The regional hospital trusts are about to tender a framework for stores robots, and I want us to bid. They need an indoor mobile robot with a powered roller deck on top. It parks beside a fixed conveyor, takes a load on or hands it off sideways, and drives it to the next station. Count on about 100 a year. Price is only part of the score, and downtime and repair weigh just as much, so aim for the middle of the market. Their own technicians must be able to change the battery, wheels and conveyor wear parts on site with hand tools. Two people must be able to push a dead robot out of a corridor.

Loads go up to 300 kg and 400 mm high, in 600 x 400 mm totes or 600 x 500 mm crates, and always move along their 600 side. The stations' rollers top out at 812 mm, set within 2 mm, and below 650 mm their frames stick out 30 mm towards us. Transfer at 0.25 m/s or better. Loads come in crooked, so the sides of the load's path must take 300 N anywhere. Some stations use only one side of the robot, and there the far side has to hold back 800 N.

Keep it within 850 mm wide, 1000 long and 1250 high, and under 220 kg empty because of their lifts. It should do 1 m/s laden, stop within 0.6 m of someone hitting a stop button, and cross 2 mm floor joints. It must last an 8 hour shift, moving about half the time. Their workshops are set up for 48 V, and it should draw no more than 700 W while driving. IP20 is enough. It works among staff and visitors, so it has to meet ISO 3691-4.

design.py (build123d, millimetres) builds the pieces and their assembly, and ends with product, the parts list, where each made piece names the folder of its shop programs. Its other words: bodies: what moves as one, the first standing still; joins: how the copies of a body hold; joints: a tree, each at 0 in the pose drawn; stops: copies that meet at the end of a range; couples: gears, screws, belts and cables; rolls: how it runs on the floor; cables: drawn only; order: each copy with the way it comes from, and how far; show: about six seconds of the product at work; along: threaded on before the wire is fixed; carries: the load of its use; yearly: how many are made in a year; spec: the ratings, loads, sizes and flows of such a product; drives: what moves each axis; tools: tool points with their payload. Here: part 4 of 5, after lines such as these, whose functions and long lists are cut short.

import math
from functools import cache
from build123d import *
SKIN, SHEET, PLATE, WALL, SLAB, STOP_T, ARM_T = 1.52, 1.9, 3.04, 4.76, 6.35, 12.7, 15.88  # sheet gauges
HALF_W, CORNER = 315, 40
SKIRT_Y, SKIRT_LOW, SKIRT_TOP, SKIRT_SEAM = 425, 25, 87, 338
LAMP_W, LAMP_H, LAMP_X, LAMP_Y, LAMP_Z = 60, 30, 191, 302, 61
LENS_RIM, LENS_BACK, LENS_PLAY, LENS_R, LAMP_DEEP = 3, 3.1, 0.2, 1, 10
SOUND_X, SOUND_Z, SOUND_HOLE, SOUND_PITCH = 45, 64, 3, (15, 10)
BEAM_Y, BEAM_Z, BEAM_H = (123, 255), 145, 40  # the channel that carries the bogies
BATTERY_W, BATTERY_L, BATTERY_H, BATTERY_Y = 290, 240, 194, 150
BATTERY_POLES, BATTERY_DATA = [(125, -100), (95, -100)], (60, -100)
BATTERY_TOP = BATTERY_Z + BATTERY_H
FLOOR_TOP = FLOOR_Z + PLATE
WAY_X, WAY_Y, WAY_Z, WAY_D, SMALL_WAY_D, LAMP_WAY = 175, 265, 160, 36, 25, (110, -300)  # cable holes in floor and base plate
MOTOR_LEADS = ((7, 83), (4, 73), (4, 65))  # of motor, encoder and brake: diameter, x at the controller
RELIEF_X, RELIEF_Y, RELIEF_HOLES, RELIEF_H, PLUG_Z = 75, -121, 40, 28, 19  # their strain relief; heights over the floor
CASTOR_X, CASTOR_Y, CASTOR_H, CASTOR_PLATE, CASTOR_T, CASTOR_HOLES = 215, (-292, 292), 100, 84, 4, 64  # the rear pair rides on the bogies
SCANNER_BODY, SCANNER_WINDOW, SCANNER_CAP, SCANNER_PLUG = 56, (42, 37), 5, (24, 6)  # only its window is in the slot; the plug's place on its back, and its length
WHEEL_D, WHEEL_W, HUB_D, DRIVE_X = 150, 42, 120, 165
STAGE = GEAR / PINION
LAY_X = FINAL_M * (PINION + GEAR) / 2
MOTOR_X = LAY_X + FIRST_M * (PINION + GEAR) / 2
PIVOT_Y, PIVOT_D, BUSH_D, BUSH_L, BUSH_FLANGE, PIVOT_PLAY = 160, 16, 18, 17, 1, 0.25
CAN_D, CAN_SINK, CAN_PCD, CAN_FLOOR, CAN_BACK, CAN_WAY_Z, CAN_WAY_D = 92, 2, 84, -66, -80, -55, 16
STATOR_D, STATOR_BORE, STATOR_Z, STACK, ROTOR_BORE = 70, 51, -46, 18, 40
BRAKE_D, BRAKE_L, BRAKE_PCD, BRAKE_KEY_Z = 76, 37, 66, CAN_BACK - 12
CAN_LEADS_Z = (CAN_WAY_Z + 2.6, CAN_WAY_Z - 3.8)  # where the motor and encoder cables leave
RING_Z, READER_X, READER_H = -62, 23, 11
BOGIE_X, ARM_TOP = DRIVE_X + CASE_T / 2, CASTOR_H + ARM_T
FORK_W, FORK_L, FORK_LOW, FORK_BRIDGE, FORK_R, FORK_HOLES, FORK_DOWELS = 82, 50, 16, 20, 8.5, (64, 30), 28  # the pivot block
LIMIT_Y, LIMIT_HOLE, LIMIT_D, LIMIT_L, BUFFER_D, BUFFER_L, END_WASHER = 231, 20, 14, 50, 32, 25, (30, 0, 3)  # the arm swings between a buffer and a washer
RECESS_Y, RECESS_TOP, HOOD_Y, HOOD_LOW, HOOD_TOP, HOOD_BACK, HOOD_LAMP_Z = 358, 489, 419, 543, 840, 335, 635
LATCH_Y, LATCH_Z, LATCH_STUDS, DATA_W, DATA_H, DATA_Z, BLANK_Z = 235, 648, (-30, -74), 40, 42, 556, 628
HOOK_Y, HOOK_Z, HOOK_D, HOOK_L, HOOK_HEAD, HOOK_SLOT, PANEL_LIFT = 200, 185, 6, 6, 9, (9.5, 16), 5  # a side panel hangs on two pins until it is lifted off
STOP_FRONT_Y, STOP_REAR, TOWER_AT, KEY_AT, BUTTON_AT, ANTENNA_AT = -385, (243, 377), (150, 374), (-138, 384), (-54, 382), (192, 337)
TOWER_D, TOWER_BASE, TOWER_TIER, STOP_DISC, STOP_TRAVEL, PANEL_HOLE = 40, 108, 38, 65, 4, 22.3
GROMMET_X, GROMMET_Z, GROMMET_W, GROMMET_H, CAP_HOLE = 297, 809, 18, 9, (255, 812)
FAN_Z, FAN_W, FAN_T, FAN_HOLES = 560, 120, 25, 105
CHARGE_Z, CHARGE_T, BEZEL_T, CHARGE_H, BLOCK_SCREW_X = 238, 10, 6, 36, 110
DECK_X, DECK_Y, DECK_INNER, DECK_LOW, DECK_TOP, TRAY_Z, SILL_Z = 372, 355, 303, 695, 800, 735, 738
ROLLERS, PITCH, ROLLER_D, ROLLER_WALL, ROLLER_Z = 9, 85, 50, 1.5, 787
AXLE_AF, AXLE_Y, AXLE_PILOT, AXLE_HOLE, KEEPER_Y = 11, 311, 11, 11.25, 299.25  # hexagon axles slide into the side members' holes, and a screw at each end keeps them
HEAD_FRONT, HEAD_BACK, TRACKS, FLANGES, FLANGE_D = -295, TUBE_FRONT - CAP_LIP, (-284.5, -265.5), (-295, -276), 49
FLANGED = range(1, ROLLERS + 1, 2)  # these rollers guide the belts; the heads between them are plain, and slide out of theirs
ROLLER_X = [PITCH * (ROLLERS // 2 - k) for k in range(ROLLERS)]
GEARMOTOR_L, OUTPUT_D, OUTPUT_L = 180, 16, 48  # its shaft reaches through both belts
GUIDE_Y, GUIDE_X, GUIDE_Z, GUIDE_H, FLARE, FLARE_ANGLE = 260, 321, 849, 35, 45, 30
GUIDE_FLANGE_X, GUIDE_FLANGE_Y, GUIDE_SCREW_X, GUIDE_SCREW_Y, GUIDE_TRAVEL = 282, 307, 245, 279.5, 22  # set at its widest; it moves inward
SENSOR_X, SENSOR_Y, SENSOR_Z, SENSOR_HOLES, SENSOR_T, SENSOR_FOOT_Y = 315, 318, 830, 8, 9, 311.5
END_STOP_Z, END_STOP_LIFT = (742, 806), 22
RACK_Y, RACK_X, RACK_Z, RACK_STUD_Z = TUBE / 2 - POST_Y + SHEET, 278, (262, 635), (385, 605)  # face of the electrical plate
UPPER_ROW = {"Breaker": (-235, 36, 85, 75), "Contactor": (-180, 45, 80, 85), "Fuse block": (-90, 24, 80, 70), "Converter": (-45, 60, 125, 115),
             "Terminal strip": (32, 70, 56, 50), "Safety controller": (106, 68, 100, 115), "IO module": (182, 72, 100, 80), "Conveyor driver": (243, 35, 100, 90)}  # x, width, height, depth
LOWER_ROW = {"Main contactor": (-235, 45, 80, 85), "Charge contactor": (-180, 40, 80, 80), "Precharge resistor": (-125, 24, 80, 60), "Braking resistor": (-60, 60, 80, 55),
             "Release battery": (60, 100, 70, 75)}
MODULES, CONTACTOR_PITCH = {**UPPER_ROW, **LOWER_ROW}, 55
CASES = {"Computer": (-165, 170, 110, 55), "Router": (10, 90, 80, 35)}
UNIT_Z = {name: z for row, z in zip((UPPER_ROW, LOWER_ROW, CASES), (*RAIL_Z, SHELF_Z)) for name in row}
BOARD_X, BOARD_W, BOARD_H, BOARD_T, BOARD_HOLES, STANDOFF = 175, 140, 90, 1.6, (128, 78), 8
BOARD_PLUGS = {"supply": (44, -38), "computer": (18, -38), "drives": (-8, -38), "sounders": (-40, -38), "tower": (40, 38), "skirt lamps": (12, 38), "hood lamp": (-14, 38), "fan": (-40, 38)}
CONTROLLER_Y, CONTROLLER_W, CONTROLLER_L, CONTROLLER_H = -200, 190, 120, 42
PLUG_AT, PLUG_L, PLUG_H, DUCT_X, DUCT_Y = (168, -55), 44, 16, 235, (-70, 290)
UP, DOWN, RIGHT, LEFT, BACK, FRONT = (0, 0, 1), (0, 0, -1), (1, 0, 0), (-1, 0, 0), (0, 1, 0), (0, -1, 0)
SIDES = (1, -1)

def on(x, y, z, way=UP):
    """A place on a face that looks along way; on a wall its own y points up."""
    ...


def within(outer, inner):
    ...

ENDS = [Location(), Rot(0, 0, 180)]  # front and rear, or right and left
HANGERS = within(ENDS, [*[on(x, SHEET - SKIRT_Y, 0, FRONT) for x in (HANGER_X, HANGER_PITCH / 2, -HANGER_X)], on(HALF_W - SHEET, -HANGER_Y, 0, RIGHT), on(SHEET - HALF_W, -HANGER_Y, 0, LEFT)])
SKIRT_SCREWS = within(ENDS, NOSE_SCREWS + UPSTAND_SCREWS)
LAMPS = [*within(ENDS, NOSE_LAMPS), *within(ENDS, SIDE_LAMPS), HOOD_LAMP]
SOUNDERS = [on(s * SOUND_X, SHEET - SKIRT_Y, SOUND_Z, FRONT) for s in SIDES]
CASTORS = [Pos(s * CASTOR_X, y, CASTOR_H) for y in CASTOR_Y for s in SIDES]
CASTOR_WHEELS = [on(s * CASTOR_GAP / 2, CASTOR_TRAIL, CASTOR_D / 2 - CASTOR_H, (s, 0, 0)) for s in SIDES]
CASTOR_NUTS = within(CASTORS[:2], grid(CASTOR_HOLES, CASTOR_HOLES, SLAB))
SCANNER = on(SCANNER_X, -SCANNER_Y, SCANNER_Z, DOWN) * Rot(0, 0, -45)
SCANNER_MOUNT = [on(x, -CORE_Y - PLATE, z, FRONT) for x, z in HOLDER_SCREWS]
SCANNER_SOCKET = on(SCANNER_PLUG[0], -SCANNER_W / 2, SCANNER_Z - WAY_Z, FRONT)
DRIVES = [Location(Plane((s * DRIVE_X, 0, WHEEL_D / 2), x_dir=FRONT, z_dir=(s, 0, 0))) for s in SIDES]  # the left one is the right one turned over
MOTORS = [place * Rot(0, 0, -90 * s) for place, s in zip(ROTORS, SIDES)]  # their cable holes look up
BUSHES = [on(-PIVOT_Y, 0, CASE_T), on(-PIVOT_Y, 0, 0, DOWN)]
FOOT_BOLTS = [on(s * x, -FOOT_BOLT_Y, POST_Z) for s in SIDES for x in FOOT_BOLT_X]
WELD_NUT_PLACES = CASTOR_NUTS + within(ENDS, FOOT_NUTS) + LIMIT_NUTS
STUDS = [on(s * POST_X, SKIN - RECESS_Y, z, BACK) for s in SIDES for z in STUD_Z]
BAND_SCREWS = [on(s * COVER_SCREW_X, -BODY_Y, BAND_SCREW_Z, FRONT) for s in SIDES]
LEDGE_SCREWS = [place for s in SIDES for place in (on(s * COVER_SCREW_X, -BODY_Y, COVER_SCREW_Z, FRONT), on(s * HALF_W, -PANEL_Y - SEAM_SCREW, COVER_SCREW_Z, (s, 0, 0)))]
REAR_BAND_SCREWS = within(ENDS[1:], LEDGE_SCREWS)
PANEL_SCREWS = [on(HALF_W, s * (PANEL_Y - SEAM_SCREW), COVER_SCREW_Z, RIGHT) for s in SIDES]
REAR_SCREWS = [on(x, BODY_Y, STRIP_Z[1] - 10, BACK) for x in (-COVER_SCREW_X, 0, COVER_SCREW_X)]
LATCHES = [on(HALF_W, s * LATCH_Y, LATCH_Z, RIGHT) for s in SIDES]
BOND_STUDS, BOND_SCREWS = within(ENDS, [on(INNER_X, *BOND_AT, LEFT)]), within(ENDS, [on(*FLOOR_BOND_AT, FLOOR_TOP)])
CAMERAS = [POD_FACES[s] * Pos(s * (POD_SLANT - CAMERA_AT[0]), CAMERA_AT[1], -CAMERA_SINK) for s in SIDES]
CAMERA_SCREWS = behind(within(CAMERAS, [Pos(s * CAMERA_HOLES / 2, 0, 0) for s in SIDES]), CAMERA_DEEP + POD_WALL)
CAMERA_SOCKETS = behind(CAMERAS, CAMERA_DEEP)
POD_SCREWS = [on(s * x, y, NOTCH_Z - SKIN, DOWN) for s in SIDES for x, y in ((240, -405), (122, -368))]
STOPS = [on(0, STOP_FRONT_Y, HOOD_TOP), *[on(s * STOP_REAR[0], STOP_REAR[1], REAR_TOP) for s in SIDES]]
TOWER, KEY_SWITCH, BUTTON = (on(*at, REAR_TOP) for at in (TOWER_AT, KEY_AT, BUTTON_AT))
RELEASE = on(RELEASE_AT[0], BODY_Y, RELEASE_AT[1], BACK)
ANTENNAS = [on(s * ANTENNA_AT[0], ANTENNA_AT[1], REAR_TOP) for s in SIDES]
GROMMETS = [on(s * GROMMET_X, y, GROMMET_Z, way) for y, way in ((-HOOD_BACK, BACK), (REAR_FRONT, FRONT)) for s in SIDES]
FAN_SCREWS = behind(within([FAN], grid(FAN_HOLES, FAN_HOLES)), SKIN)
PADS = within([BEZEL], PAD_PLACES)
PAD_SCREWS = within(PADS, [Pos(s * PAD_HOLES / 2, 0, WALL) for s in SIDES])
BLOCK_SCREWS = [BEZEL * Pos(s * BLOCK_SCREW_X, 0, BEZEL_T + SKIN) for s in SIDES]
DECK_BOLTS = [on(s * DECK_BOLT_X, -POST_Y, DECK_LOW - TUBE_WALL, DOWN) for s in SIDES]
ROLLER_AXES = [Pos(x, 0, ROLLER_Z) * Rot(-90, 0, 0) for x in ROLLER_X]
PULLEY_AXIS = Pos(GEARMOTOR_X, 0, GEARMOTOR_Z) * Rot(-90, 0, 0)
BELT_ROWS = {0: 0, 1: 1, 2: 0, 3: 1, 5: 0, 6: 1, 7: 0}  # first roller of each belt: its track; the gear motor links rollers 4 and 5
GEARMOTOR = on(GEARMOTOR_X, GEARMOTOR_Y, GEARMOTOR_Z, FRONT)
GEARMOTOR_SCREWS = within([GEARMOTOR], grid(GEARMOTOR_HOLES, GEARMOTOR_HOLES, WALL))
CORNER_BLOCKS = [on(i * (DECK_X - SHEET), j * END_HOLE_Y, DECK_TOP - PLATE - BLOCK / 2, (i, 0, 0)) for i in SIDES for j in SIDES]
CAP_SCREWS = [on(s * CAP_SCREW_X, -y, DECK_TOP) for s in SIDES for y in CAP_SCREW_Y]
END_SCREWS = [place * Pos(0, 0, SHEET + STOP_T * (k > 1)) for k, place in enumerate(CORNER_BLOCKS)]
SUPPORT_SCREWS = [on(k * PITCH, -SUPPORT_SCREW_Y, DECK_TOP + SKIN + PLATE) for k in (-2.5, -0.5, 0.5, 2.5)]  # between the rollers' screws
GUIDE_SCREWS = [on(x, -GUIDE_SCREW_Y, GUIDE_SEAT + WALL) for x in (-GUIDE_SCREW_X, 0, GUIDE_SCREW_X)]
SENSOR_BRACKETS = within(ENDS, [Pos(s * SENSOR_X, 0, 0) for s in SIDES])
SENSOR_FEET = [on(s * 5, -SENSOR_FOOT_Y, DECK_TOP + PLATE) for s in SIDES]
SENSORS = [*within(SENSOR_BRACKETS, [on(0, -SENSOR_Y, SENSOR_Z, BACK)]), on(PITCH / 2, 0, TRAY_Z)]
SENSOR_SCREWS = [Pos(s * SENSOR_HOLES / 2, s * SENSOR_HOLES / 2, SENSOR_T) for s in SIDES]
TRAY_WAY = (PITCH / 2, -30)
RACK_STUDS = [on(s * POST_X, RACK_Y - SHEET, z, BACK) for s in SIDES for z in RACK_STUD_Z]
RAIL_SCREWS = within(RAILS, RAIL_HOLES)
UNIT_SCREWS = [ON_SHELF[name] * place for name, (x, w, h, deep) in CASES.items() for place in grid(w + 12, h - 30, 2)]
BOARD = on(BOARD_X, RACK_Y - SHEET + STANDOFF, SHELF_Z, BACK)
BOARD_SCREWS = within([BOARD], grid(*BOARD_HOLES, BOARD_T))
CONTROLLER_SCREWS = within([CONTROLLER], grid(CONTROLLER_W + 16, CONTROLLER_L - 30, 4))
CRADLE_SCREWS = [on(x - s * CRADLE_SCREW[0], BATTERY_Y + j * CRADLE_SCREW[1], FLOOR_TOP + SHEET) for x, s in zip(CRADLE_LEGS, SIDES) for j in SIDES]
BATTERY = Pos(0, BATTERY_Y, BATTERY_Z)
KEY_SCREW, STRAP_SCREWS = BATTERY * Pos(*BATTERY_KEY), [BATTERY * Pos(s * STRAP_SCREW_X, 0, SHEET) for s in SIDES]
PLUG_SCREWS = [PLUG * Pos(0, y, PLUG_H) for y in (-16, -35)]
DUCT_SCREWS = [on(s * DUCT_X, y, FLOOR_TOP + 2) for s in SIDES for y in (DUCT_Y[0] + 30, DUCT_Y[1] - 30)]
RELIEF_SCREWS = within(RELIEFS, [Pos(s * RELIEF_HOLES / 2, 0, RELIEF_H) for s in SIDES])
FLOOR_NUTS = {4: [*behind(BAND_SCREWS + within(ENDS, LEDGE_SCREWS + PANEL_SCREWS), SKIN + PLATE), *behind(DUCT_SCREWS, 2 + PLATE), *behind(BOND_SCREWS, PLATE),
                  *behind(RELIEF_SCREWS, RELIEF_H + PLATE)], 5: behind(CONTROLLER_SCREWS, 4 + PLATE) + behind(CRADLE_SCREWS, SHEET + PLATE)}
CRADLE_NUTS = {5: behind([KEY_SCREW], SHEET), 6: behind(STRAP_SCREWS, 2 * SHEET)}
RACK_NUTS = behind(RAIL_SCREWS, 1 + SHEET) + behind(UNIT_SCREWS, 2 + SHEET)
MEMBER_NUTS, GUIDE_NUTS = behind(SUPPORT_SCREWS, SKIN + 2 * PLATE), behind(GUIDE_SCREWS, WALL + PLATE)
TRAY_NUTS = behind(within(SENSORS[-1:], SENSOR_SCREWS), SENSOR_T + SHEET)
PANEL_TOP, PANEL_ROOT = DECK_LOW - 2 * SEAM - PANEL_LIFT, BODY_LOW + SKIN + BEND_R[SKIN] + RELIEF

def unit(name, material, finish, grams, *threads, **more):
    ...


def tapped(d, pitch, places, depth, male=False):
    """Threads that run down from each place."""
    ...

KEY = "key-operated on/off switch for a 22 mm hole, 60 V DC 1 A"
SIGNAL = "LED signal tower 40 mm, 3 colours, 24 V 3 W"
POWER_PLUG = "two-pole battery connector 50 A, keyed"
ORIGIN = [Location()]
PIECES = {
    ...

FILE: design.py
    "Key switch contacts": unit(KEY, "pa6", "grey plastic", 25, tapped(22, 1.5, ORIGIN, 12)),
    "Reset button": unit("flat metal reset switch for a 22 mm hole, 24 V 3 A", "stainless steel", "stainless steel", 35, tapped(22, 1, ORIGIN, 16, True)),
    "Release button": unit("flat metal momentary switch for a 22 mm hole, hold-to-run, 1 NO and 1 NC, 24 V 3 A", "stainless steel", "stainless steel", 35, tapped(22, 1, ORIGIN, 16, True)),
    "Ring nut": unit("panel nut M22 x 1", "brass", "nickel", 5, tapped(22, 1, [Pos(0, 0, 4)], 4)),
    "Tower base": unit(SIGNAL, "abs", "#f0f0f2 plastic", 120, tapped(22, 1, ORIGIN, 16, True)),
    "Tower green": unit(SIGNAL, "pc", "#138a18 plastic", 30),
    "Tower amber": unit(SIGNAL, "pc", "#8a7a10 plastic", 30),
    "Tower red": unit(SIGNAL, "pc", "#b01818 plastic", 38),
    "Antenna": unit("hinged Wi-Fi antenna on an SMA bulkhead", "tpe", "black plastic", 16, tapped(6.35, 0.706, ORIGIN, 12, True)),
    "Antenna nut": unit("SMA nut 1/4-36", "brass", "brass", 0.4, tapped(6.35, 0.706, [Pos(0, 0, 2)], 2)),
    "Fan": unit("fan 120 x 25 with finger guard, 24 V 3 W", "pbt", "black plastic", 150),
    "Battery": unit("lithium iron phosphate battery 48 V 40 Ah with protection board, 80 A fuse, thermistors and CAN gauge", "steel", "dark grey paint", 21000),
    "Battery socket": unit(POWER_PLUG, "pc", "#4a6fd0 plastic", 40),
    "Battery plug": unit(POWER_PLUG, "pc", "#4a6fd0 plastic", 40),
    "Motor controller": unit("two-channel brushless servo controller 48 V, 2 x 25 A, with 24 V logic supply, safe torque off, brake chopper, brake and encoder outputs", "aluminium", "black paint", 1100),
    "Cable duct": unit("wiring duct 60 x 40, 360 long", "pvc", "grey plastic", 140),
    "DIN rail": unit("top-hat rail 35 x 7.5, 530 long", "steel", "zinc steel", 190),
    "Breaker": unit("circuit breaker, 2 poles, 40 A, 60 V DC", "pa6", "white plastic", 240),
    "Contactor": unit("single-pole DC contactor 48 V 50 A, coil 24 V, with mirror contact", "pa6", "dark grey plastic", 430),
    "Main contactor": unit("two-pole DC contactor 48 V 50 A, coil 48 V with 1 A fuse", "pa6", "dark grey plastic", 430),
    "Charge contactor": unit("two-pole DC contactor 48 V 30 A, coil 24 V, with 30 A fuse", "pa6", "dark grey plastic", 330),
    "Precharge resistor": unit("precharge resistor 47 ohm 25 W, on a rail clip", "aluminium", "aluminium", 90),
    "Braking resistor": unit("braking resistor 10 ohm 100 W with thermal switch, in a cage on a rail clip", "aluminium", "aluminium", 320),
    "Release battery": unit("buffer battery module 24 V 1.2 Ah with charger, fuse and changeover relay", "pa6", "grey plastic", 1200),
    "Fuse block": unit("fuse block, 2 ways and a common minus, 10 A, 58 V DC", "pa6", "dark grey plastic", 70),
    "Converter": unit("DC converter 48 V to 24 V, 240 W", "aluminium", "aluminium", 850),
    "Terminal strip": unit("fused terminal strip 24 V, 12 ways", "pa6", "grey plastic", 180),
    "Safety controller": unit("safety controller 24 V 8 W, two channels, 24 inputs, 16 outputs, with speed monitor for two axes", "pa6", "yellow plastic", 480),
    "IO module": unit("I/O module 24 V 4 W, 32 inputs, 32 outputs", "pa6", "grey plastic", 340),
    "Conveyor driver": unit("brushless motor driver 48 V 6 A, with 24 V logic supply, two-channel safe torque off and a separately fed brake output", "aluminium", "black paint", 260),
    "Computer": unit("passively cooled computer 24 V 35 W", "aluminium", "dark grey paint", 1500),
    "Router": unit("dual-band Wi-Fi router 24 V 6 W", "aluminium", "dark grey paint", 320),
}


def nth(k, *names, each=1):
    """The copies of these pieces in the k-th of several like units, which has so many of each."""
    return [f"{name}-{each * (k - 1) + j}" for name in names for j in range(1, each + 1)]


def every(count, *names):
    return nth(1, *names, each=count)


def joined(how, first, second):
    """Copy with copy; the copies of the shorter list each take their share of the longer."""
    return [[copy, second[j * len(second) // len(first)], how] for j, copy in enumerate(first)]


def point(place):
    return tuple(round(v, 3) for v in place.position)


def z_of(place):
    return tuple(round(v, 6) for v in (place * Pos(0, 0, 1)).position - place.position)


def hinge(name, base, place, **more):
    return {"name": name, "type": "hinge", "on": base, "moves": name, "at": point(place), "axis": z_of(place), **more}


def slide(name, place, way, ends, holds_by):
    return {"name": name, "type": "slide", "on": "frame", "moves": name, "at": point(place), "axis": way, "range": ends, "holds_by": holds_by}


def put(way, travel, *copies):
    return {"put": list(copies), "from": way, "travel": travel}


def fit(name, places, travel=30, first=1, singly=False):
    """Steps for copies that each come down their own axis; those that lie alike go in together."""
    alike = {}
    for k, place in enumerate(places, first):
        alike.setdefault((z_of(place), singly and k), []).append(f"{name}-{k}")
    return [put(way, travel, *names) for (way, _), names in alike.items()]


def aside(name, way, travel, first, *steps):
    """A group that is built on the bench, and the step that fits it."""
    return [{"group": name, "steps": [{"put": first}, *steps]}, put(way, travel, "@" + name)]


NUTS_IN = {"Tray-1": {3: TRAY_NUTS}, "Floor-1": FLOOR_NUTS, "Electrical plate-1": {4: RACK_NUTS}, "Battery tray-1": CRADLE_NUTS,
           **{f"Side member-{k}": {4: MEMBER_NUTS} for k in (1, 2)}, **{f"Rail support-{k}": {5: GUIDE_NUTS} for k in (1, 2)}}


def clinch_steps(sheet):
    """The sheet's clinch nuts are pressed in; each size is numbered on through the sheets."""
    before = list(NUTS_IN.values())[:list(NUTS_IN).index(sheet)]
    return [step for d, nuts in NUTS_IN[sheet].items() for step in fit(f"Clinch nut M{d}", nuts, 5, 1 + sum(len(other.get(d, ())) for other in before))]


def rings(k, name):
    return nth(k, name + " inner", name + " outer")


def opposite(way):
    return tuple(-v for v in way)


BODIES, JOINS, JOINTS, STOPS_MET, COUPLES = {"frame": []}, [], [], [], []

# ---------------------------------------------------------------- running gear
def swing_to(y, z, face):
    """The angle at which the bogie arm's face, drawn at that height, meets the point (y, z)."""
    y, z, face = y - PIVOT_Y, z - WHEEL_D / 2, face - WHEEL_D / 2
    return round(math.degrees(math.acos(face / math.hypot(y, z)) - math.atan2(y, z)), 2)


DROOP, BUMP = swing_to(LIMIT_Y + END_WASHER[0] / 2, BEAM_Z - LIMIT_L, CASTOR_H), swing_to(LIMIT_Y + BUFFER_D / 2, BEAM_Z - BUFFER_L, ARM_TOP)  # of the rear castor
DRIVE_NAMES = ("right", "left")
for k, side in enumerate(DRIVE_NAMES, 1):
    rocker, wheel, layshaft, rotor = (f"{side} {name}" for name in ("rocker", "wheel", "layshaft", "rotor"))
    BODIES[rocker] = [*nth(k, "Gear case", "Gear cover", "Axle bearing outer", "Tail bearing outer", "Shaft seal", "Motor can", "Stator", "Stator windings",
                           "Motor front bearing outer", "Motor rear bearing outer", "Encoder reader", "Motor grommet", "Brake body", "Bogie arm"),
                      *nth(k, "Dowel", "Layshaft bearing outer", "Encoder screw", "Pivot bush", each=2), *nth(k, "Brake screw", each=3),
                      *nth(k, "Motor can screw", "Gear cover screw", "Bogie bolt", "Bogie nut", each=4), *nth(k + 2, "Castor plate"), *nth(k + 2, "Castor bolt", each=4)]
    BODIES[wheel] = nth(k, "Axle", "Output gear", "Axle bearing inner", "Tail bearing inner", "Wheel hub", "Tyre", "Wheel key", "Wheel washer", "Wheel screw")
    BODIES[layshaft] = nth(k, "Layshaft", "First gear") + nth(k, "Layshaft bearing inner", each=2)
    BODIES[rotor] = nth(k, "Motor shaft", "Rotor", "Motor front bearing inner", "Motor rear bearing inner", "Encoder ring", "Brake disc", "Brake key")
    across = lambda x: on(SIDES[k - 1] * DRIVE_X, -x, WHEEL_D / 2, RIGHT)
    JOINTS += [hinge(rocker, "frame", across(-PIVOT_Y), range=[DROOP, BUMP]),
               hinge(wheel, rocker, across(0)), hinge(layshaft, rocker, across(LAY_X)), hinge(rotor, rocker, across(MOTOR_X))]
    STOPS_MET += [{"joint": rocker, "at": DROOP, "between": nth(k, "Bogie arm", "Droop washer")}, {"joint": rocker, "at": BUMP, "between": nth(k, "Bogie arm", "Buffer")}]
    COUPLES += [{"follows": layshaft, "drive": wheel, "ratio": -STAGE, "between": nth(k, "Layshaft", "Output gear")},
                {"follows": rotor, "drive": layshaft, "ratio": -STAGE, "between": nth(k, "Motor shaft", "First gear")}]
for a, b in (("Output gear", "Axle"), ("First gear", "Layshaft"), ("Tyre", "Wheel hub"), ("Shaft seal", "Gear case"), ("Axle bearing inner", "Axle"), ("Tail bearing inner", "Axle"),
             ("Motor front bearing inner", "Motor shaft"), ("Motor rear bearing inner", "Motor shaft"), ("Motor grommet", "Motor can"), ("Buffer", "Droop sleeve")):
    JOINS += joined("press", every(2, a), every(2, b))
for a, b in (("Stator", "Motor can"), ("Rotor", "Motor shaft"), ("Encoder ring", "Motor shaft")):
    JOINS += joined("glue", every(2, a), every(2, b))
JOINS += [*joined("press", every(4, "Layshaft bearing inner"), every(2, "Layshaft")), *joined("press", every(4, "Dowel"), every(2, "Gear cover")),
          *joined("press", every(4, "Pivot bush"), every(2, "Gear case")), *joined("press", every(2, "Pivot dowel"), every(2, "Pivot block")),
          *joined("press", every(2, "Diamond pin"), every(2, "Pivot block")), *joined("snap", every(2, "Pivot clip"), every(2, "Pivot pin"))]
for k, (place, base) in enumerate(zip(CASTORS, ("frame", "frame", "right rocker", "left rocker")), 1):
    BODIES[f"castor {k}"] = nth(k, "Castor fork")
    JOINTS.append(hinge(f"castor {k}", base, place))
    for j, wheel in enumerate(CASTOR_WHEELS, 2 * k - 1):
        BODIES[f"castor wheel {j}"] = nth(j, "Castor wheel")
        JOINTS.append(hinge(f"castor wheel {j}", f"castor {k}", on(*point(place * wheel), RIGHT)))


def castor_steps(k):
    return [put(DOWN, 70, *nth(k, "Castor plate", "Castor fork"), *nth(k, "Castor wheel", each=2)), put(DOWN, 110, *nth(k, "Castor bolt", each=4))]


def bogie_steps(k):
    """A bogie is built on the bench, raised into its block and pinned through the side wall; with the side skirt off, it leaves the finished robot the same way.
    Each bearing is pressed onto its shaft by its inner ring, and then slides into its seat."""
    out, place = z_of(DRIVES[k - 1]), DRIVES[k - 1]
    inward = opposite(out)
    layshaft = {"group": f"layshaft {k}", "steps": [{"put": nth(k, "Layshaft")}, put(inward, 25, *nth(k, "First gear")),
                                                    put(inward, 20, *rings(2 * k - 1, "Layshaft bearing")), put(out, 20, *rings(2 * k, "Layshaft bearing"))]}
    axle = aside(f"axle {k}", BACK, 60, nth(k, "Axle"), put(out, 70, *nth(k, "Output gear")), put(inward, 20, *rings(k, "Tail bearing")), put(out, 60, *rings(k, "Axle bearing")))
    rotor = aside(f"rotor {k}", out, 90, nth(k, "Motor shaft"), put(inward, 80, *nth(k, "Rotor")), put(inward, 60, *nth(k, "Encoder ring")),
                  put(inward, 40, *rings(k, "Motor rear bearing")), put(out, 40, *rings(k, "Motor front bearing")))
    motor = aside(f"motor {k}", inward, 40, nth(k, "Motor can"), put(out, 60, *nth(k, "Encoder reader")), put(out, 60, *nth(k, "Encoder screw", each=2)),
                  put(out, 40, *nth(k, "Stator", "Stator windings")), put(UP, 15, *nth(k, "Motor grommet")), *rotor,
                  put(FRONT, 80, *nth(k, "Brake key")), put(inward, 30, *nth(k, "Brake body", "Brake disc")), put(inward, 50, *nth(k, "Brake screw", each=3)))
    return [
        *aside(f"pivot {k}", DOWN, 70, nth(k, "Pivot block"), put(UP, 20, *nth(k, "Pivot dowel", "Diamond pin"))), put(UP, 30, *nth(k, "Pivot block screw", each=4)),
        *aside(f"bogie {k}", DOWN, 150, nth(k, "Gear cover"), put(out, 30, *nth(k, "Dowel", each=2)),
               {"group": f"gears {k}", "steps": [layshaft, {"put": [f"@layshaft {k}"]}, *axle]}, put(out, 30, f"@gears {k}"),
               put(out, 90, *nth(k, "Gear case")), put(inward, 40, *nth(k, "Gear cover screw", each=4)), put(out, 45, *nth(k, "Shaft seal")),
               *motor, put(inward, 120, *nth(k, "Motor can screw", each=4)), put(FRONT, 180, *nth(k, "Wheel key")),
               *aside(f"wheel {k}", out, 40, nth(k, "Wheel hub"), put(out, 50, *nth(k, "Tyre"))),
               put(out, 20, *nth(k, "Wheel washer")), put(out, 30, *nth(k, "Wheel screw")), *fit("Pivot bush", within([place], BUSHES), 20, 2 * k - 1),
               *aside(f"arm {k}", UP, 40, nth(k, "Bogie arm"), *castor_steps(k + 2)), put(UP, 90, *nth(k, "Bogie bolt", each=4)), put(DOWN, 20, *nth(k, "Bogie nut", each=4))),
        put(out, FORK_W + 50, *nth(k, "Pivot pin")), put(DOWN, 60, *nth(k, "Pivot clip")), put(BACK, 50, *nth(k, "Buffer")),
        put(DOWN, 70, *nth(k, "Droop sleeve")), put(DOWN, 30, *nth(k, "Droop washer")), put(DOWN, 80, *nth(k, "Droop screw"))]


# ---------------------------------------------------------------- conveyor
FLANGES_OF = {k: nth(j, "Belt flange", each=2) for j, k in enumerate(FLANGED, 1)}

PULLEY_FLANGES = [f"Belt flange-{2 * len(FLANGED) + j}" for j in (1, 2, 3)]
BODIES["conveyor"] = nth(1, "Drive pulley", "Gear motor shaft", "Pulley washer", "Pulley screw") + PULLEY_FLANGES
JOINTS.append(hinge("conveyor", "frame", PULLEY_AXIS * Pos(0, 0, HEAD_BACK)))
for k, place in enumerate(ROLLER_AXES, 1):
    BODIES[f"roller {k}"] = nth(k, "Roller tube", "Roller head") + nth(k, "Roller cap", "Roller bearing outer", each=2) + FLANGES_OF.get(k, [])
    JOINTS.append(hinge(f"roller {k}", "frame", place))
    JOINS += joined("press", nth(k, "Roller bearing outer", each=2), [f"Roller head-{k}", f"Roller cap-{2 * k}"]) + [[f"Roller head-{k}", f"Roller cap-{2 * k - 1}", "press"]]
MIDDLE = ROLLERS // 2 + 1  # the gear motor's belts reach this roller and the next
COUPLES += [{"follows": f"roller {MIDDLE + j}", "drive": "conveyor", "between": [f"Roller head-{MIDDLE + j}", "Drive pulley-1"], "belt": f"Drive belt-{j + 1}"} for j in (0, 1)]
for belt, k in sorted(enumerate(BELT_ROWS, 1), key=lambda row: abs(row[1] + 1 - MIDDLE)):
    follower, driver = (k + 1, k + 2) if k < MIDDLE else (k + 2, k + 1)
    COUPLES.append({"follows": f"roller {follower}", "drive": f"roller {driver}", "between": [f"Roller head-{follower}", f"Roller head-{driver}"], "belt": f"Roller belt-{belt}"})
JOINS += [*joined("press", every(2 * ROLLERS, "Roller cap"), every(ROLLERS, "Roller tube")), *[[flange, f"Roller head-{k}", "glue"] for k in FLANGED for flange in FLANGES_OF[k]],
          *joined("press", every(2 * ROLLERS, "Adapter"), every(2 * ROLLERS, "Roller bearing inner")), *joined("glue", PULLEY_FLANGES, ["Drive pulley-1"])]


def roller_steps(k):
    """A flanged roller goes in first, and its belts are looped over its head, where they hang slack. A plain roller is then pushed into two belts
    with its rear end raised over the side member, and lowered. In service only the rails and their supports come off: the plain roller's axle slides
    out of the rear member and then out of the front one, and its head is drawn back out of its belts; that frees them, and the flanged rollers."""
    built = {"group": f"roller {k}", "steps": [
        {"put": nth(k, "Roller tube")}, put(FRONT, 30, f"Roller cap-{2 * k - 1}"), put(BACK, 30, f"Roller cap-{2 * k}"), put(FRONT, 30, *nth(k, "Roller head")),
        *[put(FRONT, 30, flange) for flange in FLANGES_OF.get(k, [])[::-1]], put(FRONT, 20, *rings(2 * k - 1, "Roller bearing")), put(BACK, 20, *rings(2 * k, "Roller bearing")),
        put(FRONT, 20, f"Adapter-{2 * k - 1}"), put(BACK, 20, f"Adapter-{2 * k}")]}
    if k in FLANGED:
        belts = [couple["belt"] for couple in COUPLES if f"Roller head-{k}" in couple["between"]]
        steps = [put(UP, 70, f"@roller {k}"), *[{"put": [belt], "in_place": "threaded"} for belt in belts]]
    else:
        angle, draw = 4, HEAD_BACK - HEAD_FRONT + 3
        raised = {"at": (ROLLER_X[k - 1], sum(TRACKS) / 2, ROLLER_Z), "axis": RIGHT, "angle": angle}
        steps = [{"put": [f"@roller {k}"], "turn": raised, "path": [(0, draw, draw * math.tan(math.radians(angle))), (0, 0, 70)]}]
    return [built, *steps, put(FRONT, 2 * AXLE_Y + 10, *nth(k, "Roller axle")), put(UP, 30, *nth(k, "Axle screw", each=2))]


# ---------------------------------------------------------------- what a hand sets
for k, (name, end) in enumerate(zip(("front guide", "rear guide"), ENDS), 1):
    BODIES[name], pair = nth(k, "Guide rail"), [f"Guide screw-{3 * k - 1}", f"Guide rail-{k}"]
    JOINTS.append(slide(name, end * GUIDE_SCREWS[1], (BACK, FRONT)[k - 1], [0, GUIDE_TRAVEL], pair))
    STOPS_MET += [{"joint": name, "at": at, "between": pair} for at in (0, GUIDE_TRAVEL)]
BODIES["end stop"] = nth(1, "End stop", "Bumper strip")
JOINTS.append(slide("end stop", END_SCREWS[2], UP, [0, END_STOP_LIFT], nth(1, "End stop screw", "End stop")))
STOPS_MET += [{"joint": "end stop", "at": at, "between": nth(1, "End stop screw", "End stop")} for at in (0, END_STOP_LIFT)]
for k, place in enumerate(within(ENDS, LATCHES), 1):
    BODIES[f"latch {k}"] = nth(k, "Latch lever", "Latch pad")
    JOINTS.append(hinge(f"latch {k}", "frame", place, range=[0, 90], holds_by=nth(k, "Latch body", "Latch lever")))
for k, place in enumerate(STOPS, 1):
    BODIES[f"stop button {k}"] = nth(k, "Stop head")
    JOINTS.append(slide(f"stop button {k}", place, DOWN, [0, STOP_TRAVEL], nth(k, "Stop body", "Stop head")))

# ---------------------------------------------------------------- weldments, covers and fittings
WELD_NUTS = every(len(WELD_NUT_PLACES), "Weld nut")
JOINS += [
    *joined("weld", every(2, "End wall"), every(2, "Base plate")), *joined("weld", every(len(HANGERS), "Skirt hanger"), every(2, "Base plate")),
    *[join for wall in every(2, "Side wall") for join in joined("weld", [*every(2, "End wall"), "Bogie beam-1"], [wall])],
    *joined("weld", every(2, "Castor seat"), every(2, "Side wall")), *joined("weld", every(2, "Castor seat"), ["End wall-1"]),
    *joined("weld", every(4, "Foot"), every(4, "Post")), *joined("weld", every(4, "Post"), every(2, "Cross tube")),
    *[join for tube in every(2, "Long tube") for join in joined("weld", every(2, "Cross tube"), [tube])],
    *joined("weld", [*every(2, "Side member", "Motor rib"), "Motor bracket-1"], ["Tray-1"]), *joined("weld", every(2, "Motor rib"), ["Motor bracket-1"]),
    *joined("weld", every(4, "Panel pin"), every(2, "Side panel")), *joined("glue", every(4, "Latch pad"), every(4, "Latch lever")),
    *joined("weld", every(2, "Ledge cap"), ["Ledge cover-1"]),
    *joined("weld", [*every(2, "Hood cheek"), "Recess panel-1"], ["Hood-1"]), *joined("weld", every(len(STUDS), "Panel stud"), ["Recess panel-1"]),
    ["Joint strip-1", "Rear band-1", "weld"], ["Rear cap-1", "Rear cover-1", "weld"], *joined("weld", every(2, "Bonding stud"), every(2, "Side panel")),
    *joined("glue", every(8, "Lamp window"), every(2, "End skirt", "Side skirt")), ["Lamp window-9", "Hood-1", "glue"],
    *joined("glue", every(len(LAMPS), "Lamp"), every(len(LAMPS), "Lamp window")), *joined("glue", every(2, "Sounder"), ["End skirt-1"]),
    *joined("glue", every(2, "Blank window"), every(2, "Side panel")), *joined("snap", every(2, "Data unit"), every(2, "Side panel")),
    *joined("snap", every(4, "Grommet"), ["Hood-1", "Rear cap-1"]), *joined("snap", [*nth(1, *UPPER_ROW), "Contactor-2"], ["DIN rail-1"]),
    *joined("snap", nth(1, *LOWER_ROW), ["DIN rail-2"]),
    *[[nut, sheet, "press"] for sheet in NUTS_IN for step in clinch_steps(sheet) for nut in step["put"]], *joined("press", every(4, "Standoff"), ["Electrical plate-1"]),
    *joined("weld", WELD_NUTS[:len(CASTOR_NUTS)], every(2, "Castor seat")), *joined("weld", WELD_NUTS[len(CASTOR_NUTS):-2], every(2, "End wall")),
    *joined("weld", WELD_NUTS[-2:], ["Bogie beam-1"]),
    *joined("weld", every(4, "Electrical plate stud"), every(2, "Post")), ["Tower doubler-1", "Rear cap-1", "weld"],
    ["Belt guard-1", "Tray-1", "weld"], ["Guard lip-1", "Rail support-1", "weld"], ["Bumper strip-1", "End stop-1", "glue"], ["Strap pad-1", "Battery strap-1", "glue"],
    *joined("snap", [*every(2, "Floor grommet"), "Edge trim-1"], ["Floor-1"]),
    ["Base grommet-1", "Base plate-1", "press"], ["Tray grommet-1", "Tray-1", "snap"]]


def with_nuts(plate, way, travel, side, nuts):
    """A plate gets its weld nuts on that side before it joins the chassis."""
    return aside(plate.lower(), way, travel, [plate], put(side, 130, *nuts))


def stop_steps(k):
    return [put(UP, 10, *nth(k, "Stop disc")), put(UP, 20, *nth(k, "Stop body", "Stop head")), put(DOWN, 60, *nth(k, "Stop contacts"))]


def lamp_steps(k):
    inward = opposite(z_of(LAMPS[k - 1]))
    return [put(inward, 10, *nth(k, "Lamp window")), put(inward, 10, *nth(k, "Lamp"))]


def pod_steps(k, name):
    return aside(name.lower(), UP, 60, nth(1, name), *fit("Camera", CAMERAS[k - 1:k], 30, k), *fit("Camera screw", CAMERA_SCREWS[2 * k - 2:2 * k], 60, 2 * k - 1))


def panel_steps(k):
    s = SIDES[k - 1]
    out, angle = (s, 0, 0), 1.05  # swinging so far lifts the pins' heads out of their slots
    swing = {"at": (s * (HALF_W - PANEL_LIFT / math.radians(angle)), 0, PANEL_TOP), "axis": (0, -s, 0), "angle": angle}
    return [{"group": f"panel {k}", "steps": [
        {"put": nth(k, "Side panel")}, put(opposite(out), 20, *nth(k, "Bonding stud", "Blank window"), *nth(k, "Panel pin", each=2)), put(opposite(out), 20, *nth(k, "Bonding nut")),
        put(out, 30, *nth(k, "Data unit")), *[put(out, 50, *nth(j, "Latch body", "Latch lever", "Latch pad")) for j in (2 * k - 1, 2 * k)],
        put(opposite(out), 40, *nth(k, "Latch nut", each=4))]}, {"put": [f"@panel {k}"], "turn": swing, "path": [(0, 0, -13 - PANEL_LIFT), (110 * s, 0, 0)]}]


ORDER = [
    # the welded chassis, and all that runs on the floor
    {"put": ["Base plate-1"]}, *with_nuts("End wall-1", UP, 20, DOWN, WELD_NUTS[8:12]), put(RIGHT, 60, "Side wall-1"), put(LEFT, 60, "Side wall-2"),
    *with_nuts("Bogie beam-1", UP, 80, UP, WELD_NUTS[16:]), *with_nuts("End wall-2", BACK, 60, DOWN, WELD_NUTS[12:16]), put(DOWN, 20, "Base plate-2"),
    *with_nuts("Castor seat-1", BACK, 100, UP, WELD_NUTS[:4]), *with_nuts("Castor seat-2", BACK, 100, UP, WELD_NUTS[4:8]),
    put(DOWN, 20, *every(len(HANGERS), "Skirt hanger")), put(UP, 15, "Base grommet-1"),
    *castor_steps(1), *castor_steps(2), *bogie_steps(1), *bogie_steps(2),
    *aside("right skirt", RIGHT, 100, ["Side skirt-1"], *lamp_steps(5), *lamp_steps(6)), *aside("left skirt", LEFT, 100, ["Side skirt-2"], *lamp_steps(7), *lamp_steps(8)),
    *aside("front skirt", FRONT, 100, ["End skirt-1"], *lamp_steps(1), *lamp_steps(2), put(BACK, 20, *every(2, "Sounder"))),
    *aside("rear skirt", BACK, 100, ["End skirt-2"], *lamp_steps(3), *lamp_steps(4)), *fit("Skirt screw", SKIRT_SCREWS),
    # floor, frame and electrics
    *aside("floor", UP, 60, ["Floor-1"], *clinch_steps("Floor-1"), put(UP, 15, *every(2, "Floor grommet"), "Edge trim-1")), *fit("Bonding screw", BOND_SCREWS),
    put(UP, 70, "Motor controller-1", *every(2, "Strain relief", "Cable duct")), put(UP, 70, *nth(1, "Battery socket", "Battery plug")),
    *fit("Motor controller screw", CONTROLLER_SCREWS), *fit("Duct screw", DUCT_SCREWS, 50), *fit("Socket screw", PLUG_SCREWS), *fit("Strain relief screw", RELIEF_SCREWS, 40),
    *aside("battery tray", UP, 80, ["Battery tray-1"], *clinch_steps("Battery tray-1"), put(UP, 20, "Battery key-1")), *fit("Battery tray screw", CRADLE_SCREWS),
    *aside("frame", UP, 80, ["Cross tube-1"], put(BACK, 20, *every(2, "Long tube")), put(BACK, 20, "Cross tube-2"), put(DOWN, 20, *every(4, "Post")), put(DOWN, 20, *every(4, "Foot")),
           *fit("Electrical plate stud", RACK_STUDS)),
    *fit("Foot washer", within(ENDS, FOOT_BOLTS), 110), *fit("Foot bolt", within(ENDS, FOOT_BOLTS), 110),
    {"group": "electrics", "steps": [
        {"put": ["Electrical plate-1"]}, *clinch_steps("Electrical plate-1"), put(FRONT, 20, *every(4, "Standoff")), put(BACK, 20, *every(2, "DIN rail"), *nth(1, *CASES)),
        *fit("DIN rail screw", RAIL_SCREWS), *fit("Unit screw", UNIT_SCREWS, 70), put(BACK, 30, "Interface board-1"), *fit("Board screw", BOARD_SCREWS)]},
    {"put": ["@electrics"], "path": [(0, 20, 0), (2 * HALF_W + 10, 0, 0)]}, *fit("Electrical plate nut", RACK_STUDS, 15, singly=True),
    put(BACK, 80, *nth(1, *MODULES), "Contactor-2"),
    put(RIGHT, 480, "Battery-1"), *aside("strap", UP, 200, ["Battery strap-1"], put(DOWN, 200, "Strap pad-1")), *fit("Strap screw", STRAP_SCREWS),
    # the deck
    *aside("deck", UP, 80, ["Tray-1"], put(FRONT, 20, "Side member-1"), put(BACK, 20, "Side member-2"), put(UP, 20, "Belt guard-1"),
           put(DOWN, 40, *every(2, "Motor rib")), put(DOWN, 120, "Motor bracket-1"),
           *clinch_steps("Tray-1"), *clinch_steps("Side member-1"), *clinch_steps("Side member-2"), put(UP, 15, "Tray grommet-1"),
           put(BACK, 60, *nth(1, "Gear motor", "Gear motor shaft")), *fit("Gear motor screw", GEARMOTOR_SCREWS),
           *aside("pulley", FRONT, 50, ["Drive pulley-1"], *[put(FRONT, 50, flange) for flange in PULLEY_FLANGES[::-1]]), put(FRONT, 20, "Pulley washer-1"), put(FRONT, 20, "Pulley screw-1")),
    *fit("Deck bolt", within(ENDS, DECK_BOLTS), 70, singly=True), put(UP, 20, *every(4, "Deck nut")),
    put(UP, 20, "Load sensor-5"), *fit("Load sensor screw", within(SENSORS[-1:], SENSOR_SCREWS), first=9),
    {"put": ["Drive belt-2"], "in_place": "threaded"},  # over the drive pulley's flanges
    *[step for k in (*FLANGED, *range(2, ROLLERS, 2)) for step in roller_steps(k)],
    *fit("Corner block", CORNER_BLOCKS), *fit("Corner block screw", within(ENDS, CAP_SCREWS)), put(RIGHT, 70, "End plate-1"), put(LEFT, 70, "End plate-2"),
    *aside("end stop", LEFT, 20, ["End stop-1"], put(RIGHT, 10, "Bumper strip-1")), *fit("End plate screw", END_SCREWS[:2]), *fit("End stop screw", END_SCREWS[2:]),
    # the scanners, which only the bands cover, and the covers
    *aside("front scanner", FRONT, 90, ["Scanner bracket-1"], put(DOWN, 20, "Scanner-1"), put(UP, 40, *nth(1, "Scanner screw", each=2))),
    *aside("rear scanner", BACK, 90, ["Scanner bracket-2"], put(DOWN, 20, "Scanner-2"), put(UP, 40, *nth(2, "Scanner screw", each=2))),
    *fit("Scanner bracket screw", within(ENDS, SCANNER_MOUNT), 90),
    put(FRONT, 100, "Front band-1"), *fit("Front band screw", BAND_SCREWS),
    *aside("ledge", FRONT, 100, ["Ledge cover-1"], put(UP, 20, *every(2, "Ledge cap")), *pod_steps(1, "Right pod"), *pod_steps(2, "Left pod"), *fit("Pod screw", POD_SCREWS)),
    *fit("Ledge screw", LEDGE_SCREWS),
    *aside("hood", FRONT, 140, ["Hood-1"], put(RIGHT, 20, "Hood cheek-1"), put(LEFT, 20, "Hood cheek-2"), put(DOWN, 20, "Recess panel-1"), *fit("Panel stud", STUDS),
           *lamp_steps(9), *stop_steps(1), *fit("Grommet", GROMMETS[:2])),
    *fit("Panel nut", STUDS, 15, singly=True),
    *aside("rear band", BACK, 100, ["Rear band-1"], put(FRONT, 20, "Joint strip-1"),
           *aside("charge contacts", FRONT, 30, ["Charge block-1"], *fit("Charge pad sleeve", PAD_SCREWS), *fit("Charge pad", PADS), *fit("Charge pad screw", PAD_SCREWS),
                  put(FRONT, 20, *every(len(PAD_SCREWS), "Charge pad nut")), put(BACK, 20, "Charge bezel-1")),
           *fit("Charge block screw", BLOCK_SCREWS), put(FRONT, 20, *every(2, "Charge block nut"))),
    *fit("Rear band screw", REAR_BAND_SCREWS),
    *aside("rear housing", BACK, 140, ["Rear cover-1"], put(UP, 120, "Rear cap-1"), put(DOWN, 20, "Tower doubler-1"), *stop_steps(2), *stop_steps(3),
           put(UP, 40, "Key switch-1", "Reset button-1", *every(2, "Antenna")), put(UP, 20, *nth(1, "Tower base", "Tower green", "Tower amber", "Tower red")),
           put(DOWN, 40, "Key switch contacts-1", *every(2, "Ring nut", "Antenna nut")), *fit("Grommet", GROMMETS[2:], first=3),
           put(BACK, 40, "Release button-1"), put(FRONT, 40, "Ring nut-3"), put(FRONT, 20, "Fan-1"), *fit("Fan screw", FAN_SCREWS, 40), put(FRONT, 20, *every(4, "Fan nut"))),
    *fit("Rear cover screw", REAR_SCREWS),
    # rails and load sensors
    *aside("front support", UP, 50, ["Rail support-1"], *clinch_steps("Rail support-1"), put(DOWN, 10, "Guard lip-1")),
    *aside("rear support", UP, 50, ["Rail support-2"], *clinch_steps("Rail support-2")),
    *fit("Rail support screw", within(ENDS, SUPPORT_SCREWS), 60), put(UP, 20, *every(2, "Guide rail")), *fit("Guide screw", within(ENDS, GUIDE_SCREWS)),
    put(UP, 20, *every(4, "Sensor bracket")), *fit("Sensor bracket screw", within(SENSOR_BRACKETS, SENSOR_FEET), 20),
    *fit("Load sensor", SENSORS[:4], 10), *fit("Load sensor screw", within(SENSORS[:4], SENSOR_SCREWS), 20),
    *panel_steps(1), *panel_steps(2), *fit("Side panel screw", within(ENDS, PANEL_SCREWS))]


# ---------------------------------------------------------------- wiring
def lead(d, colour, *corners, on_body=("frame", 0)):
    """A cable along straight runs, bent round each corner at 3.6 diameters; so many of its first points ride on that body."""
    path = [Vector(p) for p in corners]
    ways = [(b - a).normalized() for a, b in zip(path, path[1:])]
    through, r = [(path[0], ways[0])], 3.6 * d
    for p, a, b in zip(path[1:], ways, ways[1:]):
        half = math.radians(a.get_angle(b)) / 2
        through += [(p - a * r * math.tan(half), a), (p + (b - a).normalized() * r * (1 / math.cos(half) - 1), (a + b).normalized()), (p + b * r * math.tan(half), b)]
    through.append((path[-1], ways[-1]))
    return {"d": d, "finish": colour + " rubber",
            "through": [[on_body[0] if k < on_body[1] else "frame", [round(v, 2) for v in p], [round(v, 4) for v in way]] for k, (p, way) in enumerate(through)]}


def terminal(name, dx=0, row=-1, dz=0):
    """On a unit of the electrical plate: dx from its middle, in its upper (1) or lower (-1) row, or between them."""
    if name in BOARD_PLUGS:
        return point(BOARD * Pos(*BOARD_PLUGS[name], BOARD_T))
    x, w, h, deep = {**MODULES, **CASES}[name]
    return x + dx, RACK_Y + deep - (0 if row else 8), UNIT_Z[name] + row * (h / 2 - 11) + dz


def controller(x):
    return x, CONTROLLER_Y + CONTROLLER_L / 2 + 8, FLOOR_TOP + PLUG_Z


def across_to(start, y, end):
    """Out to the upright plane at y, across in it, and back."""
    return [start, (start[0], y, start[2]), (end[0], y, end[2]), end]


def by_duct(start, y, lane, y_rise):
    """From a terminal down into a lane (x, z) of a duct, and along it to the rear."""
    return across_to(start, y, (lane[0], y_rise, lane[1]))


def up_to(place, y_rise):
    """The rise in the rear housing, to the underside of a control."""
    x, y, z = point(place)
    return [(x, y_rise, DECK_LOW), (x, y_rise, z - 70), (x, y, z - 30), (x, y, z)]


def over_plate(start, y, x):
    """From a terminal over the electrical plate, under the frame's tube, into the hood."""
    return across_to(start, y, (x, -HOOD_Y + 45, RACK_Z[1] + 15))


def through_floor(start, y, dx, dy):
    """From a terminal down through the floor's front hole."""
    x, y_hole = WAY_X + dx, dy - WAY_Y
    return [*across_to(start, y, (x, y_hole, FLOOR_TOP + 70 - dy)), (x, y_hole, WAY_Z)]


def to_release(dx, y_rise):
    """The rise in the rear housing, to one of the release button's two contacts."""
    x, y, z = point(RELEASE * Pos(dx, 0, -32))
    return [(x, y_rise, DECK_LOW), (x, y_rise, z), (x, y, z)]


def to_scanner(end):
    """Under the floor into the plug on a scanner's back."""
    return [point(end * SCANNER * SCANNER_SOCKET * Pos(0, 0, SCANNER_PLUG[1] + out)) for out in (40, 0)]


def sensor_tail(i, j, y):
    """From the plane y in a housing through its grommet to the load sensor, at the corner that has no screw."""
    x, y_sensor, z = i * GROMMET_X, j * SENSOR_FOOT_Y, SENSOR_Z + 8 * i * j
    return [(x, y, GROMMET_Z), (x, y_sensor, GROMMET_Z), *[(x, y_sensor, z)] * (z > SENSOR_Z), (i * (SENSOR_X - 5.5), y_sensor, z)]


def lamp_socket(k, side, out=0):
    """At either end of a lamp, so that its cables lie close behind the skirt, clear of the castors."""
    return point(LAMPS[k - 1] * Pos(side * (LAMP_W / 2 + 2 + out), 0, -LENS_BACK - LAMP_DEEP / 2))


# Rails
#   48 V, 40 A: battery > battery plug > breaker > main contactor > two safety contactors in series > motor controller (2 x 25 A peak); 6 mm2
#     The key switches the main contactor's coil: with the key off nothing draws on the battery. The safety contactors lie in the plus lead only; minus runs
#     from the main contactor straight to the drives. The precharge resistor bridges the second, which closes 0.5 s after the first: 1 A into 2 mF, five time constants
#   48 V, 6 A each, 1 mm2 behind 10 A fuses: main contactor > fuse block > converter; second safety contactor > fuse block > conveyor driver; both return by the block's common minus
#   48 V, 20 A: outer charge pads > charge contactor > breaker. The dock feeds that contactor's coil through the middle pad, so the pads are dead away from it
#   24 V, 10 A: converter > fused terminal strip > computer, router, safety controller, I/O module, interface board, the logic of motor controller and conveyor driver, release battery
#   24 V, 1.5 A: release battery > release button > wheel brakes, so that a dead robot can be pushed. The brakes are open only while a hand holds the button, and only
#     while the 24 V rail is off. The button's break contact goes to the safety controller, which gives no torque while it is open: a jammed button bars driving
# Loads and inputs
#   wheel motors with Hall sensors (7 mm cable), encoders (4 mm) and brakes (4 mm): the motor controller's two channels; its chopper feeds the braking resistor
#   roller gear motor with Hall sensors (6 mm) and its brake (4 mm): conveyor driver. The I/O module gives it run and direction, but both channels of its
#     safe torque off and the feed of its brake are outputs of the safety controller
#   three stop buttons, reset button, release button, two scanners, the four light barriers at the deck's ends, the safety contactors' mirror contacts, and encoder and
#     Hall signals from the motor controller: safety controller, which sets the scanners' fields by speed, holds the speed to 1 m/s ahead and 0.3 in reverse, limits it further at a station, and hands the scans on to the computer through the router
#   Wheels and rollers are never free together. The rollers get torque and an open brake only while both wheels stand with their brakes shut and a scanner sees the station's
#     contour; the wheels only while the rollers are without torque and braked, and no load overhangs a light barrier
#   A scanner stops the robot by its motors, at 1 m/s2; then torque is shut off and the brakes close. After a stop button both safety contactors drop as well
#   two data units (8 in, 8 out each), the middle load sensor and the conveyor driver (fault in; run, direction and slow out): I/O module, 18 of 32 inputs and 19 of 32 outputs
#   two cameras (USB) and the battery's gauge (CAN): computer.   Two antennas: router
#   signal tower, eight skirt lamps, hood lamp, two sounders and fan: the interface board's outputs; CAN runs computer > board > motor controller
BREAKER, CONTACTOR, FUSES, SAFETY, IO, STRIP = "Breaker", "Contactor", "Fuse block", "Safety controller", "IO module", "Terminal strip"
MAIN, CHARGE, PRECHARGE, RESERVE, DRIVER = "Main contactor", "Charge contactor", "Precharge resistor", "Release battery", "Conveyor driver"
CABLES = []
for colour, s, pole, lanes in (("red", 1, BATTERY_POLES[0], (-170, -205, -215)), ("black", -1, BATTERY_POLES[1], (-180, -195, -185))):
    x, y, z, top = PLUG_AT[0] + 8 * s, BATTERY_Y + pole[1], FLOOR_TOP + PLUG_H / 2, BATTERY_TOP + 45
    drop = PLUG_AT[1] + PLUG_L + 25
    CABLES += [lead(6, colour, (pole[0], y, BATTERY_TOP + 10), (pole[0], y, top), (x, drop, top), (x, drop, z), (x, PLUG_AT[1] + PLUG_L, z)),
               lead(6, colour, (x, PLUG_AT[1] - PLUG_L, z), (x, -125, z), *across_to((x, -125, 290 + 5 * s), lanes[0], terminal(BREAKER, 9 * s, 1))),
               lead(6, colour, *across_to(terminal(BREAKER, 9 * s), lanes[1], terminal(MAIN, 9 * s, 1))),
               lead(6, colour, *across_to(terminal(CHARGE, 12 * s, 1), lanes[2], terminal(BREAKER, 9 * s, 0, -10)))]
for d, colour, pad, dx, y, lane, y_across in ((6, "red", 0, 12, -95, -212, 320), (4, "white", 1, 0, -103, -220, 335), (6, "black", 2, -12, -112, -236, 350)):
    tip = point(PAD_SCREWS[2 * pad] * Pos(0, 0, -25))
    CABLES.append(lead(d, colour, *by_duct(terminal(CHARGE, dx), y, (lane, 248), y_across), (tip[0], y_across, 248), (tip[0], y_across + 30, CHARGE_Z), tip))
CABLES += [lead(d, colour, *across_to(start, y, end)) for d, colour, start, y, end in (
    (6, "red", terminal(MAIN, 14), -160, terminal(CONTACTOR, 14, 1)),
    (6, "red", terminal(CONTACTOR, 14, -1, 4), -215, terminal(CONTACTOR, CONTACTOR_PITCH + 14, -1, 4)),
    (6, "red", terminal(CONTACTOR, CONTACTOR_PITCH + 14, 1), -110, controller(-23)),
    (6, "black", terminal(MAIN, -14), -83, controller(-37)),
    (8, "grey", terminal(MAIN, 0), -135, terminal(FUSES, -5, 1)),
    (4, "red", terminal(CONTACTOR, CONTACTOR_PITCH, 1), -210, terminal(FUSES, 5)),
    (4, "red", terminal(PRECHARGE, 5, 1), -225, terminal(CONTACTOR, CONTACTOR_PITCH + 5, -1, -4)),
    (4, "red", terminal(PRECHARGE, -5), -195, terminal(CONTACTOR, CONTACTOR_PITCH - 7, 1, -4)),
    (5, "grey", terminal("Braking resistor", 0), -100, controller(-45)),
    (5, "grey", terminal(FUSES, -5), -190, terminal("Converter", -5, 1)),
    (5, "grey", terminal(FUSES, 5, 1), -210, terminal(DRIVER, 8)),
    (5, "blue", terminal("Converter", 15), -190, terminal(STRIP, -25)),
    (4, "blue", terminal(STRIP, -25, 1), -205, terminal("Computer", 72)),
    (4, "blue", terminal(STRIP, -10, 1), -255, terminal("Router", -15)),
    (4, "blue", terminal(STRIP, 5, 1), -255, terminal("supply")),
    (4, "blue", terminal(STRIP, 25, 1), -190, terminal(SAFETY, -17, 1)),
    (4, "blue", terminal(STRIP, 25), -205, terminal(IO, -19)),
    (4, "blue", terminal(STRIP, 15), -165, terminal(DRIVER, 8, 0, -10)),
    (4, "blue", terminal(STRIP, -12), -105, controller(-8)),
    (4, "blue", terminal(STRIP, 5), -230, terminal(RESERVE, -23, 1)),
    (4, "yellow", terminal(RESERVE, -35, 1), -112, controller(20)),
    (4, "yellow", terminal(SAFETY, -18), -185, terminal(CONTACTOR, 0, 0)),
    (4, "yellow", terminal(SAFETY, -13), -180, terminal(CONTACTOR, CONTACTOR_PITCH, 0)),
    (5, "yellow", terminal(SAFETY, 25, 0), -170, terminal(DRIVER, -8, 0)),
    (4, "yellow", terminal(SAFETY, -8, 0, -20), -115, controller(30)),
    (4, "green", terminal(SAFETY, 16, 0, -20), -98, controller(40)),
    (4, "grey", terminal(IO, 19), -215, terminal(DRIVER, -8)),
    (4, "green", terminal("Computer", 55), -210, terminal("Router", -32)),
    (4, "green", terminal("Router", 20), -190, terminal(SAFETY, -11, 1)),
    (4, "green", terminal("Router", 34), -225, terminal(IO, -20, 1)),
    (4, "purple", terminal("Computer", 38), -205, terminal("computer")),
    (4, "purple", terminal("drives"), -105, controller(10)),
    (6, "orange", point(GEARMOTOR * Pos(10, 0, -GEARMOTOR_L)), -40, terminal(DRIVER, 4, 1)),
    (4, "grey", point(GEARMOTOR * Pos(0, -15, -GEARMOTOR_L)), -48, terminal(DRIVER, -8, 1)))]
for k, (s, camera_lane) in enumerate(zip(SIDES, (-110, -165)), 1):
    for (d, x_plug), colour, z_local, radius in zip(MOTOR_LEADS, ("orange", "green", "grey"), (*CAN_LEADS_Z, CAN_BACK - 26), (STATOR_D / 2 - 2, READER_X + 5, BRAKE_D / 2)):
        x, y, z = point(MOTORS[k - 1] * Pos(radius, 0, z_local))
        plug, bow = controller(s * x_plug), y + 55
        CABLES.append(lead(d, colour, (x, y, z), (x, y, 142), (plug[0], bow, 175), (plug[0], bow, plug[2]), plug, on_body=(f"{DRIVE_NAMES[k - 1]} rocker", 2)))
    stud, floor = point(BOND_STUDS[k - 1] * Pos(0, 0, 10)), point(BOND_SCREWS[k - 1] * Pos(0, 0, 2.2))
    CABLES.append(lead(3, "green", stud, (floor[0], *stud[1:]), (*floor[:2], stud[2]), floor))
    socket_at, plug_end = (point(CAMERA_SOCKETS[k - 1] * Pos(0, 0, out)) for out in (0, 25))
    CABLES.append(lead(4, "black", socket_at, plug_end, *across_to((s * 135, -300, plug_end[2]), camera_lane, terminal("Computer", 10 * s - 30))))
CONTACTS, GAUGE = Pos(0, 0, -SKIN - 45), point(BATTERY * Pos(*BATTERY_DATA, BATTERY_H + 10))
CABLES += [
    lead(4, "purple", GAUGE, *across_to((*GAUGE[:2], 510), -80, terminal("Computer", 20))),

    lead(4, "yellow", *over_plate(terminal(SAFETY, -4, 1), -190, 90)[:3], (90, STOP_FRONT_Y, RACK_Z[1] + 15), (0, STOP_FRONT_Y, 740), point(STOPS[0] * CONTACTS)),
    lead(4, "yellow", *by_duct(terminal(SAFETY, 17), -190, (243, 238), STOP_REAR[1]), point(STOPS[1] * CONTACTS)),
    lead(4, "yellow", *by_duct(terminal(SAFETY, -2), -150, (-243, 238), STOP_REAR[1]), point(STOPS[2] * CONTACTS)),
    lead(4, "red", *by_duct(terminal(MAIN, 5, 0), -105, (-219, 238), 395), *up_to(KEY_SWITCH * CONTACTS, 395)),
    lead(4, "yellow", *by_duct(terminal(SAFETY, 10, 1), -120, (-212, 238), 370), *up_to(BUTTON * Pos(0, 0, -32), 370)),
    lead(4, "yellow", *by_duct(terminal(RESERVE, 30), -125, (-227, 238), 380), *to_release(4, 380)),
    lead(4, "yellow", *by_duct(terminal(SAFETY, -25, 1), -140, (-250, 250), 362), *to_release(-4, 362)),
    lead(5, "black", *through_floor(terminal(SAFETY, 11), -190, 10, 0), *to_scanner(ENDS[0])),
    lead(5, "black", *by_duct(terminal(SAFETY, 4), -128, (-228, 246), 150), (-228, 215, 290), (-WAY_X, WAY_Y, 290), (-WAY_X, WAY_Y, WAY_Z), *to_scanner(ENDS[1])),
    lead(5, "grey", *by_duct(terminal("tower"), -195, (219, 238), 385), *up_to(TOWER * Pos(0, 0, -16), 385)),
    lead(4, "grey", *by_duct(terminal("fan"), -230, (212, 238), 410), (40, 410, 420), (40, 410, FAN_Z - FAN_W / 2)),
    lead(3, "black", *by_duct(terminal("Router", 8), -200, (231, 238), 400), (ANTENNA_AT[0], 400, 850), (*ANTENNA_AT, 850), point(ANTENNAS[0] * Pos(0, 0, -12))),
    lead(3, "black", *by_duct(terminal("Router", -4), -145, (-235, 238), 405), (-ANTENNA_AT[0], 405, 850), (-ANTENNA_AT[0], ANTENNA_AT[1], 850), point(ANTENNAS[1] * Pos(0, 0, -12))),
    lead(3, "grey", *over_plate(terminal(SAFETY, 27, 1), -175, 205), *sensor_tail(1, -1, 45 - HOOD_Y)),
    lead(3, "grey", *over_plate(terminal(SAFETY, 19, 1), -185, 115), *sensor_tail(-1, -1, 45 - HOOD_Y)),
    lead(3, "grey", *by_duct(terminal(SAFETY, 29), -175, (254, 238), 370), *sensor_tail(1, 1, 370)),
    lead(3, "grey", *by_duct(terminal(SAFETY, -7), -160, (-240, 229), 390), *sensor_tail(-1, 1, 390)),
    lead(4, "grey", (TRAY_WAY[0], -8, TRAY_Z + 6), (*TRAY_WAY, TRAY_Z + 6), (*TRAY_WAY, DECK_LOW), *across_to((TRAY_WAY[0], 0, DECK_LOW), -225, terminal(IO, -6, 1))[1:]),
    lead(4, "grey", (HALF_W - 22, 0, DATA_Z), *across_to((255, 0, DATA_Z), -220, terminal(IO, 12, 1))),
    lead(4, "grey", (22 - HALF_W, 0, DATA_Z), *across_to((-255, 0, DATA_Z), -195, terminal(IO, -13, 1))),
    lead(4, "white", *over_plate(terminal("hood lamp"), -295, 189)[:3], (189, -365, RACK_Z[1] + 15), lamp_socket(9, 1, 40), lamp_socket(9, 1)),
    lead(4, "white", *through_floor(terminal("skirt lamps"), -180, 1, 9), (LAMP_WAY[0] + 3, LAMP_WAY[1], 115), (LAMP_WAY[0] + 3, LAMP_WAY[1], LAMP_Z), lamp_socket(1, -1, 45), lamp_socket(1, -1)),
    lead(4, "white", *through_floor(terminal("sounders"), -240, 1, -9), (LAMP_WAY[0] - 4, LAMP_WAY[1] - 3, 125), (LAMP_WAY[0] - 4, LAMP_WAY[1] - 3, SOUND_Z), point(SOUNDERS[0] * Pos(15, 0, -40)), point(SOUNDERS[0] * Pos(15, 0, -14))),
    lead(4, "white", *across_to(point(SOUNDERS[0] * Pos(-15, 0, -14)), 35 - SKIRT_Y, point(SOUNDERS[1] * Pos(15, 0, -14))))]
LAMP_RING = (1, 6, 5, 4, 3, 8, 7, 2)  # the skirt lamps in the order in which they follow each other round the robot; every other step rounds a corner
for k, (a, b) in enumerate(zip(LAMP_RING, LAMP_RING[1:])):
    CABLES.append(lead(4, "white", lamp_socket(a, 1), *([] if k % 2 else [lamp_socket(a, 1, 45), lamp_socket(b, -1, 45)]), lamp_socket(b, -1)))

PAYLOAD = 300
MID_FLARE = (GUIDE_X + FLARE / 2 * math.cos(math.radians(FLARE_ANGLE)), -GUIDE_Y - FLARE / 2 * math.sin(math.radians(FLARE_ANGLE)), GUIDE_Z + GUIDE_H / 2)
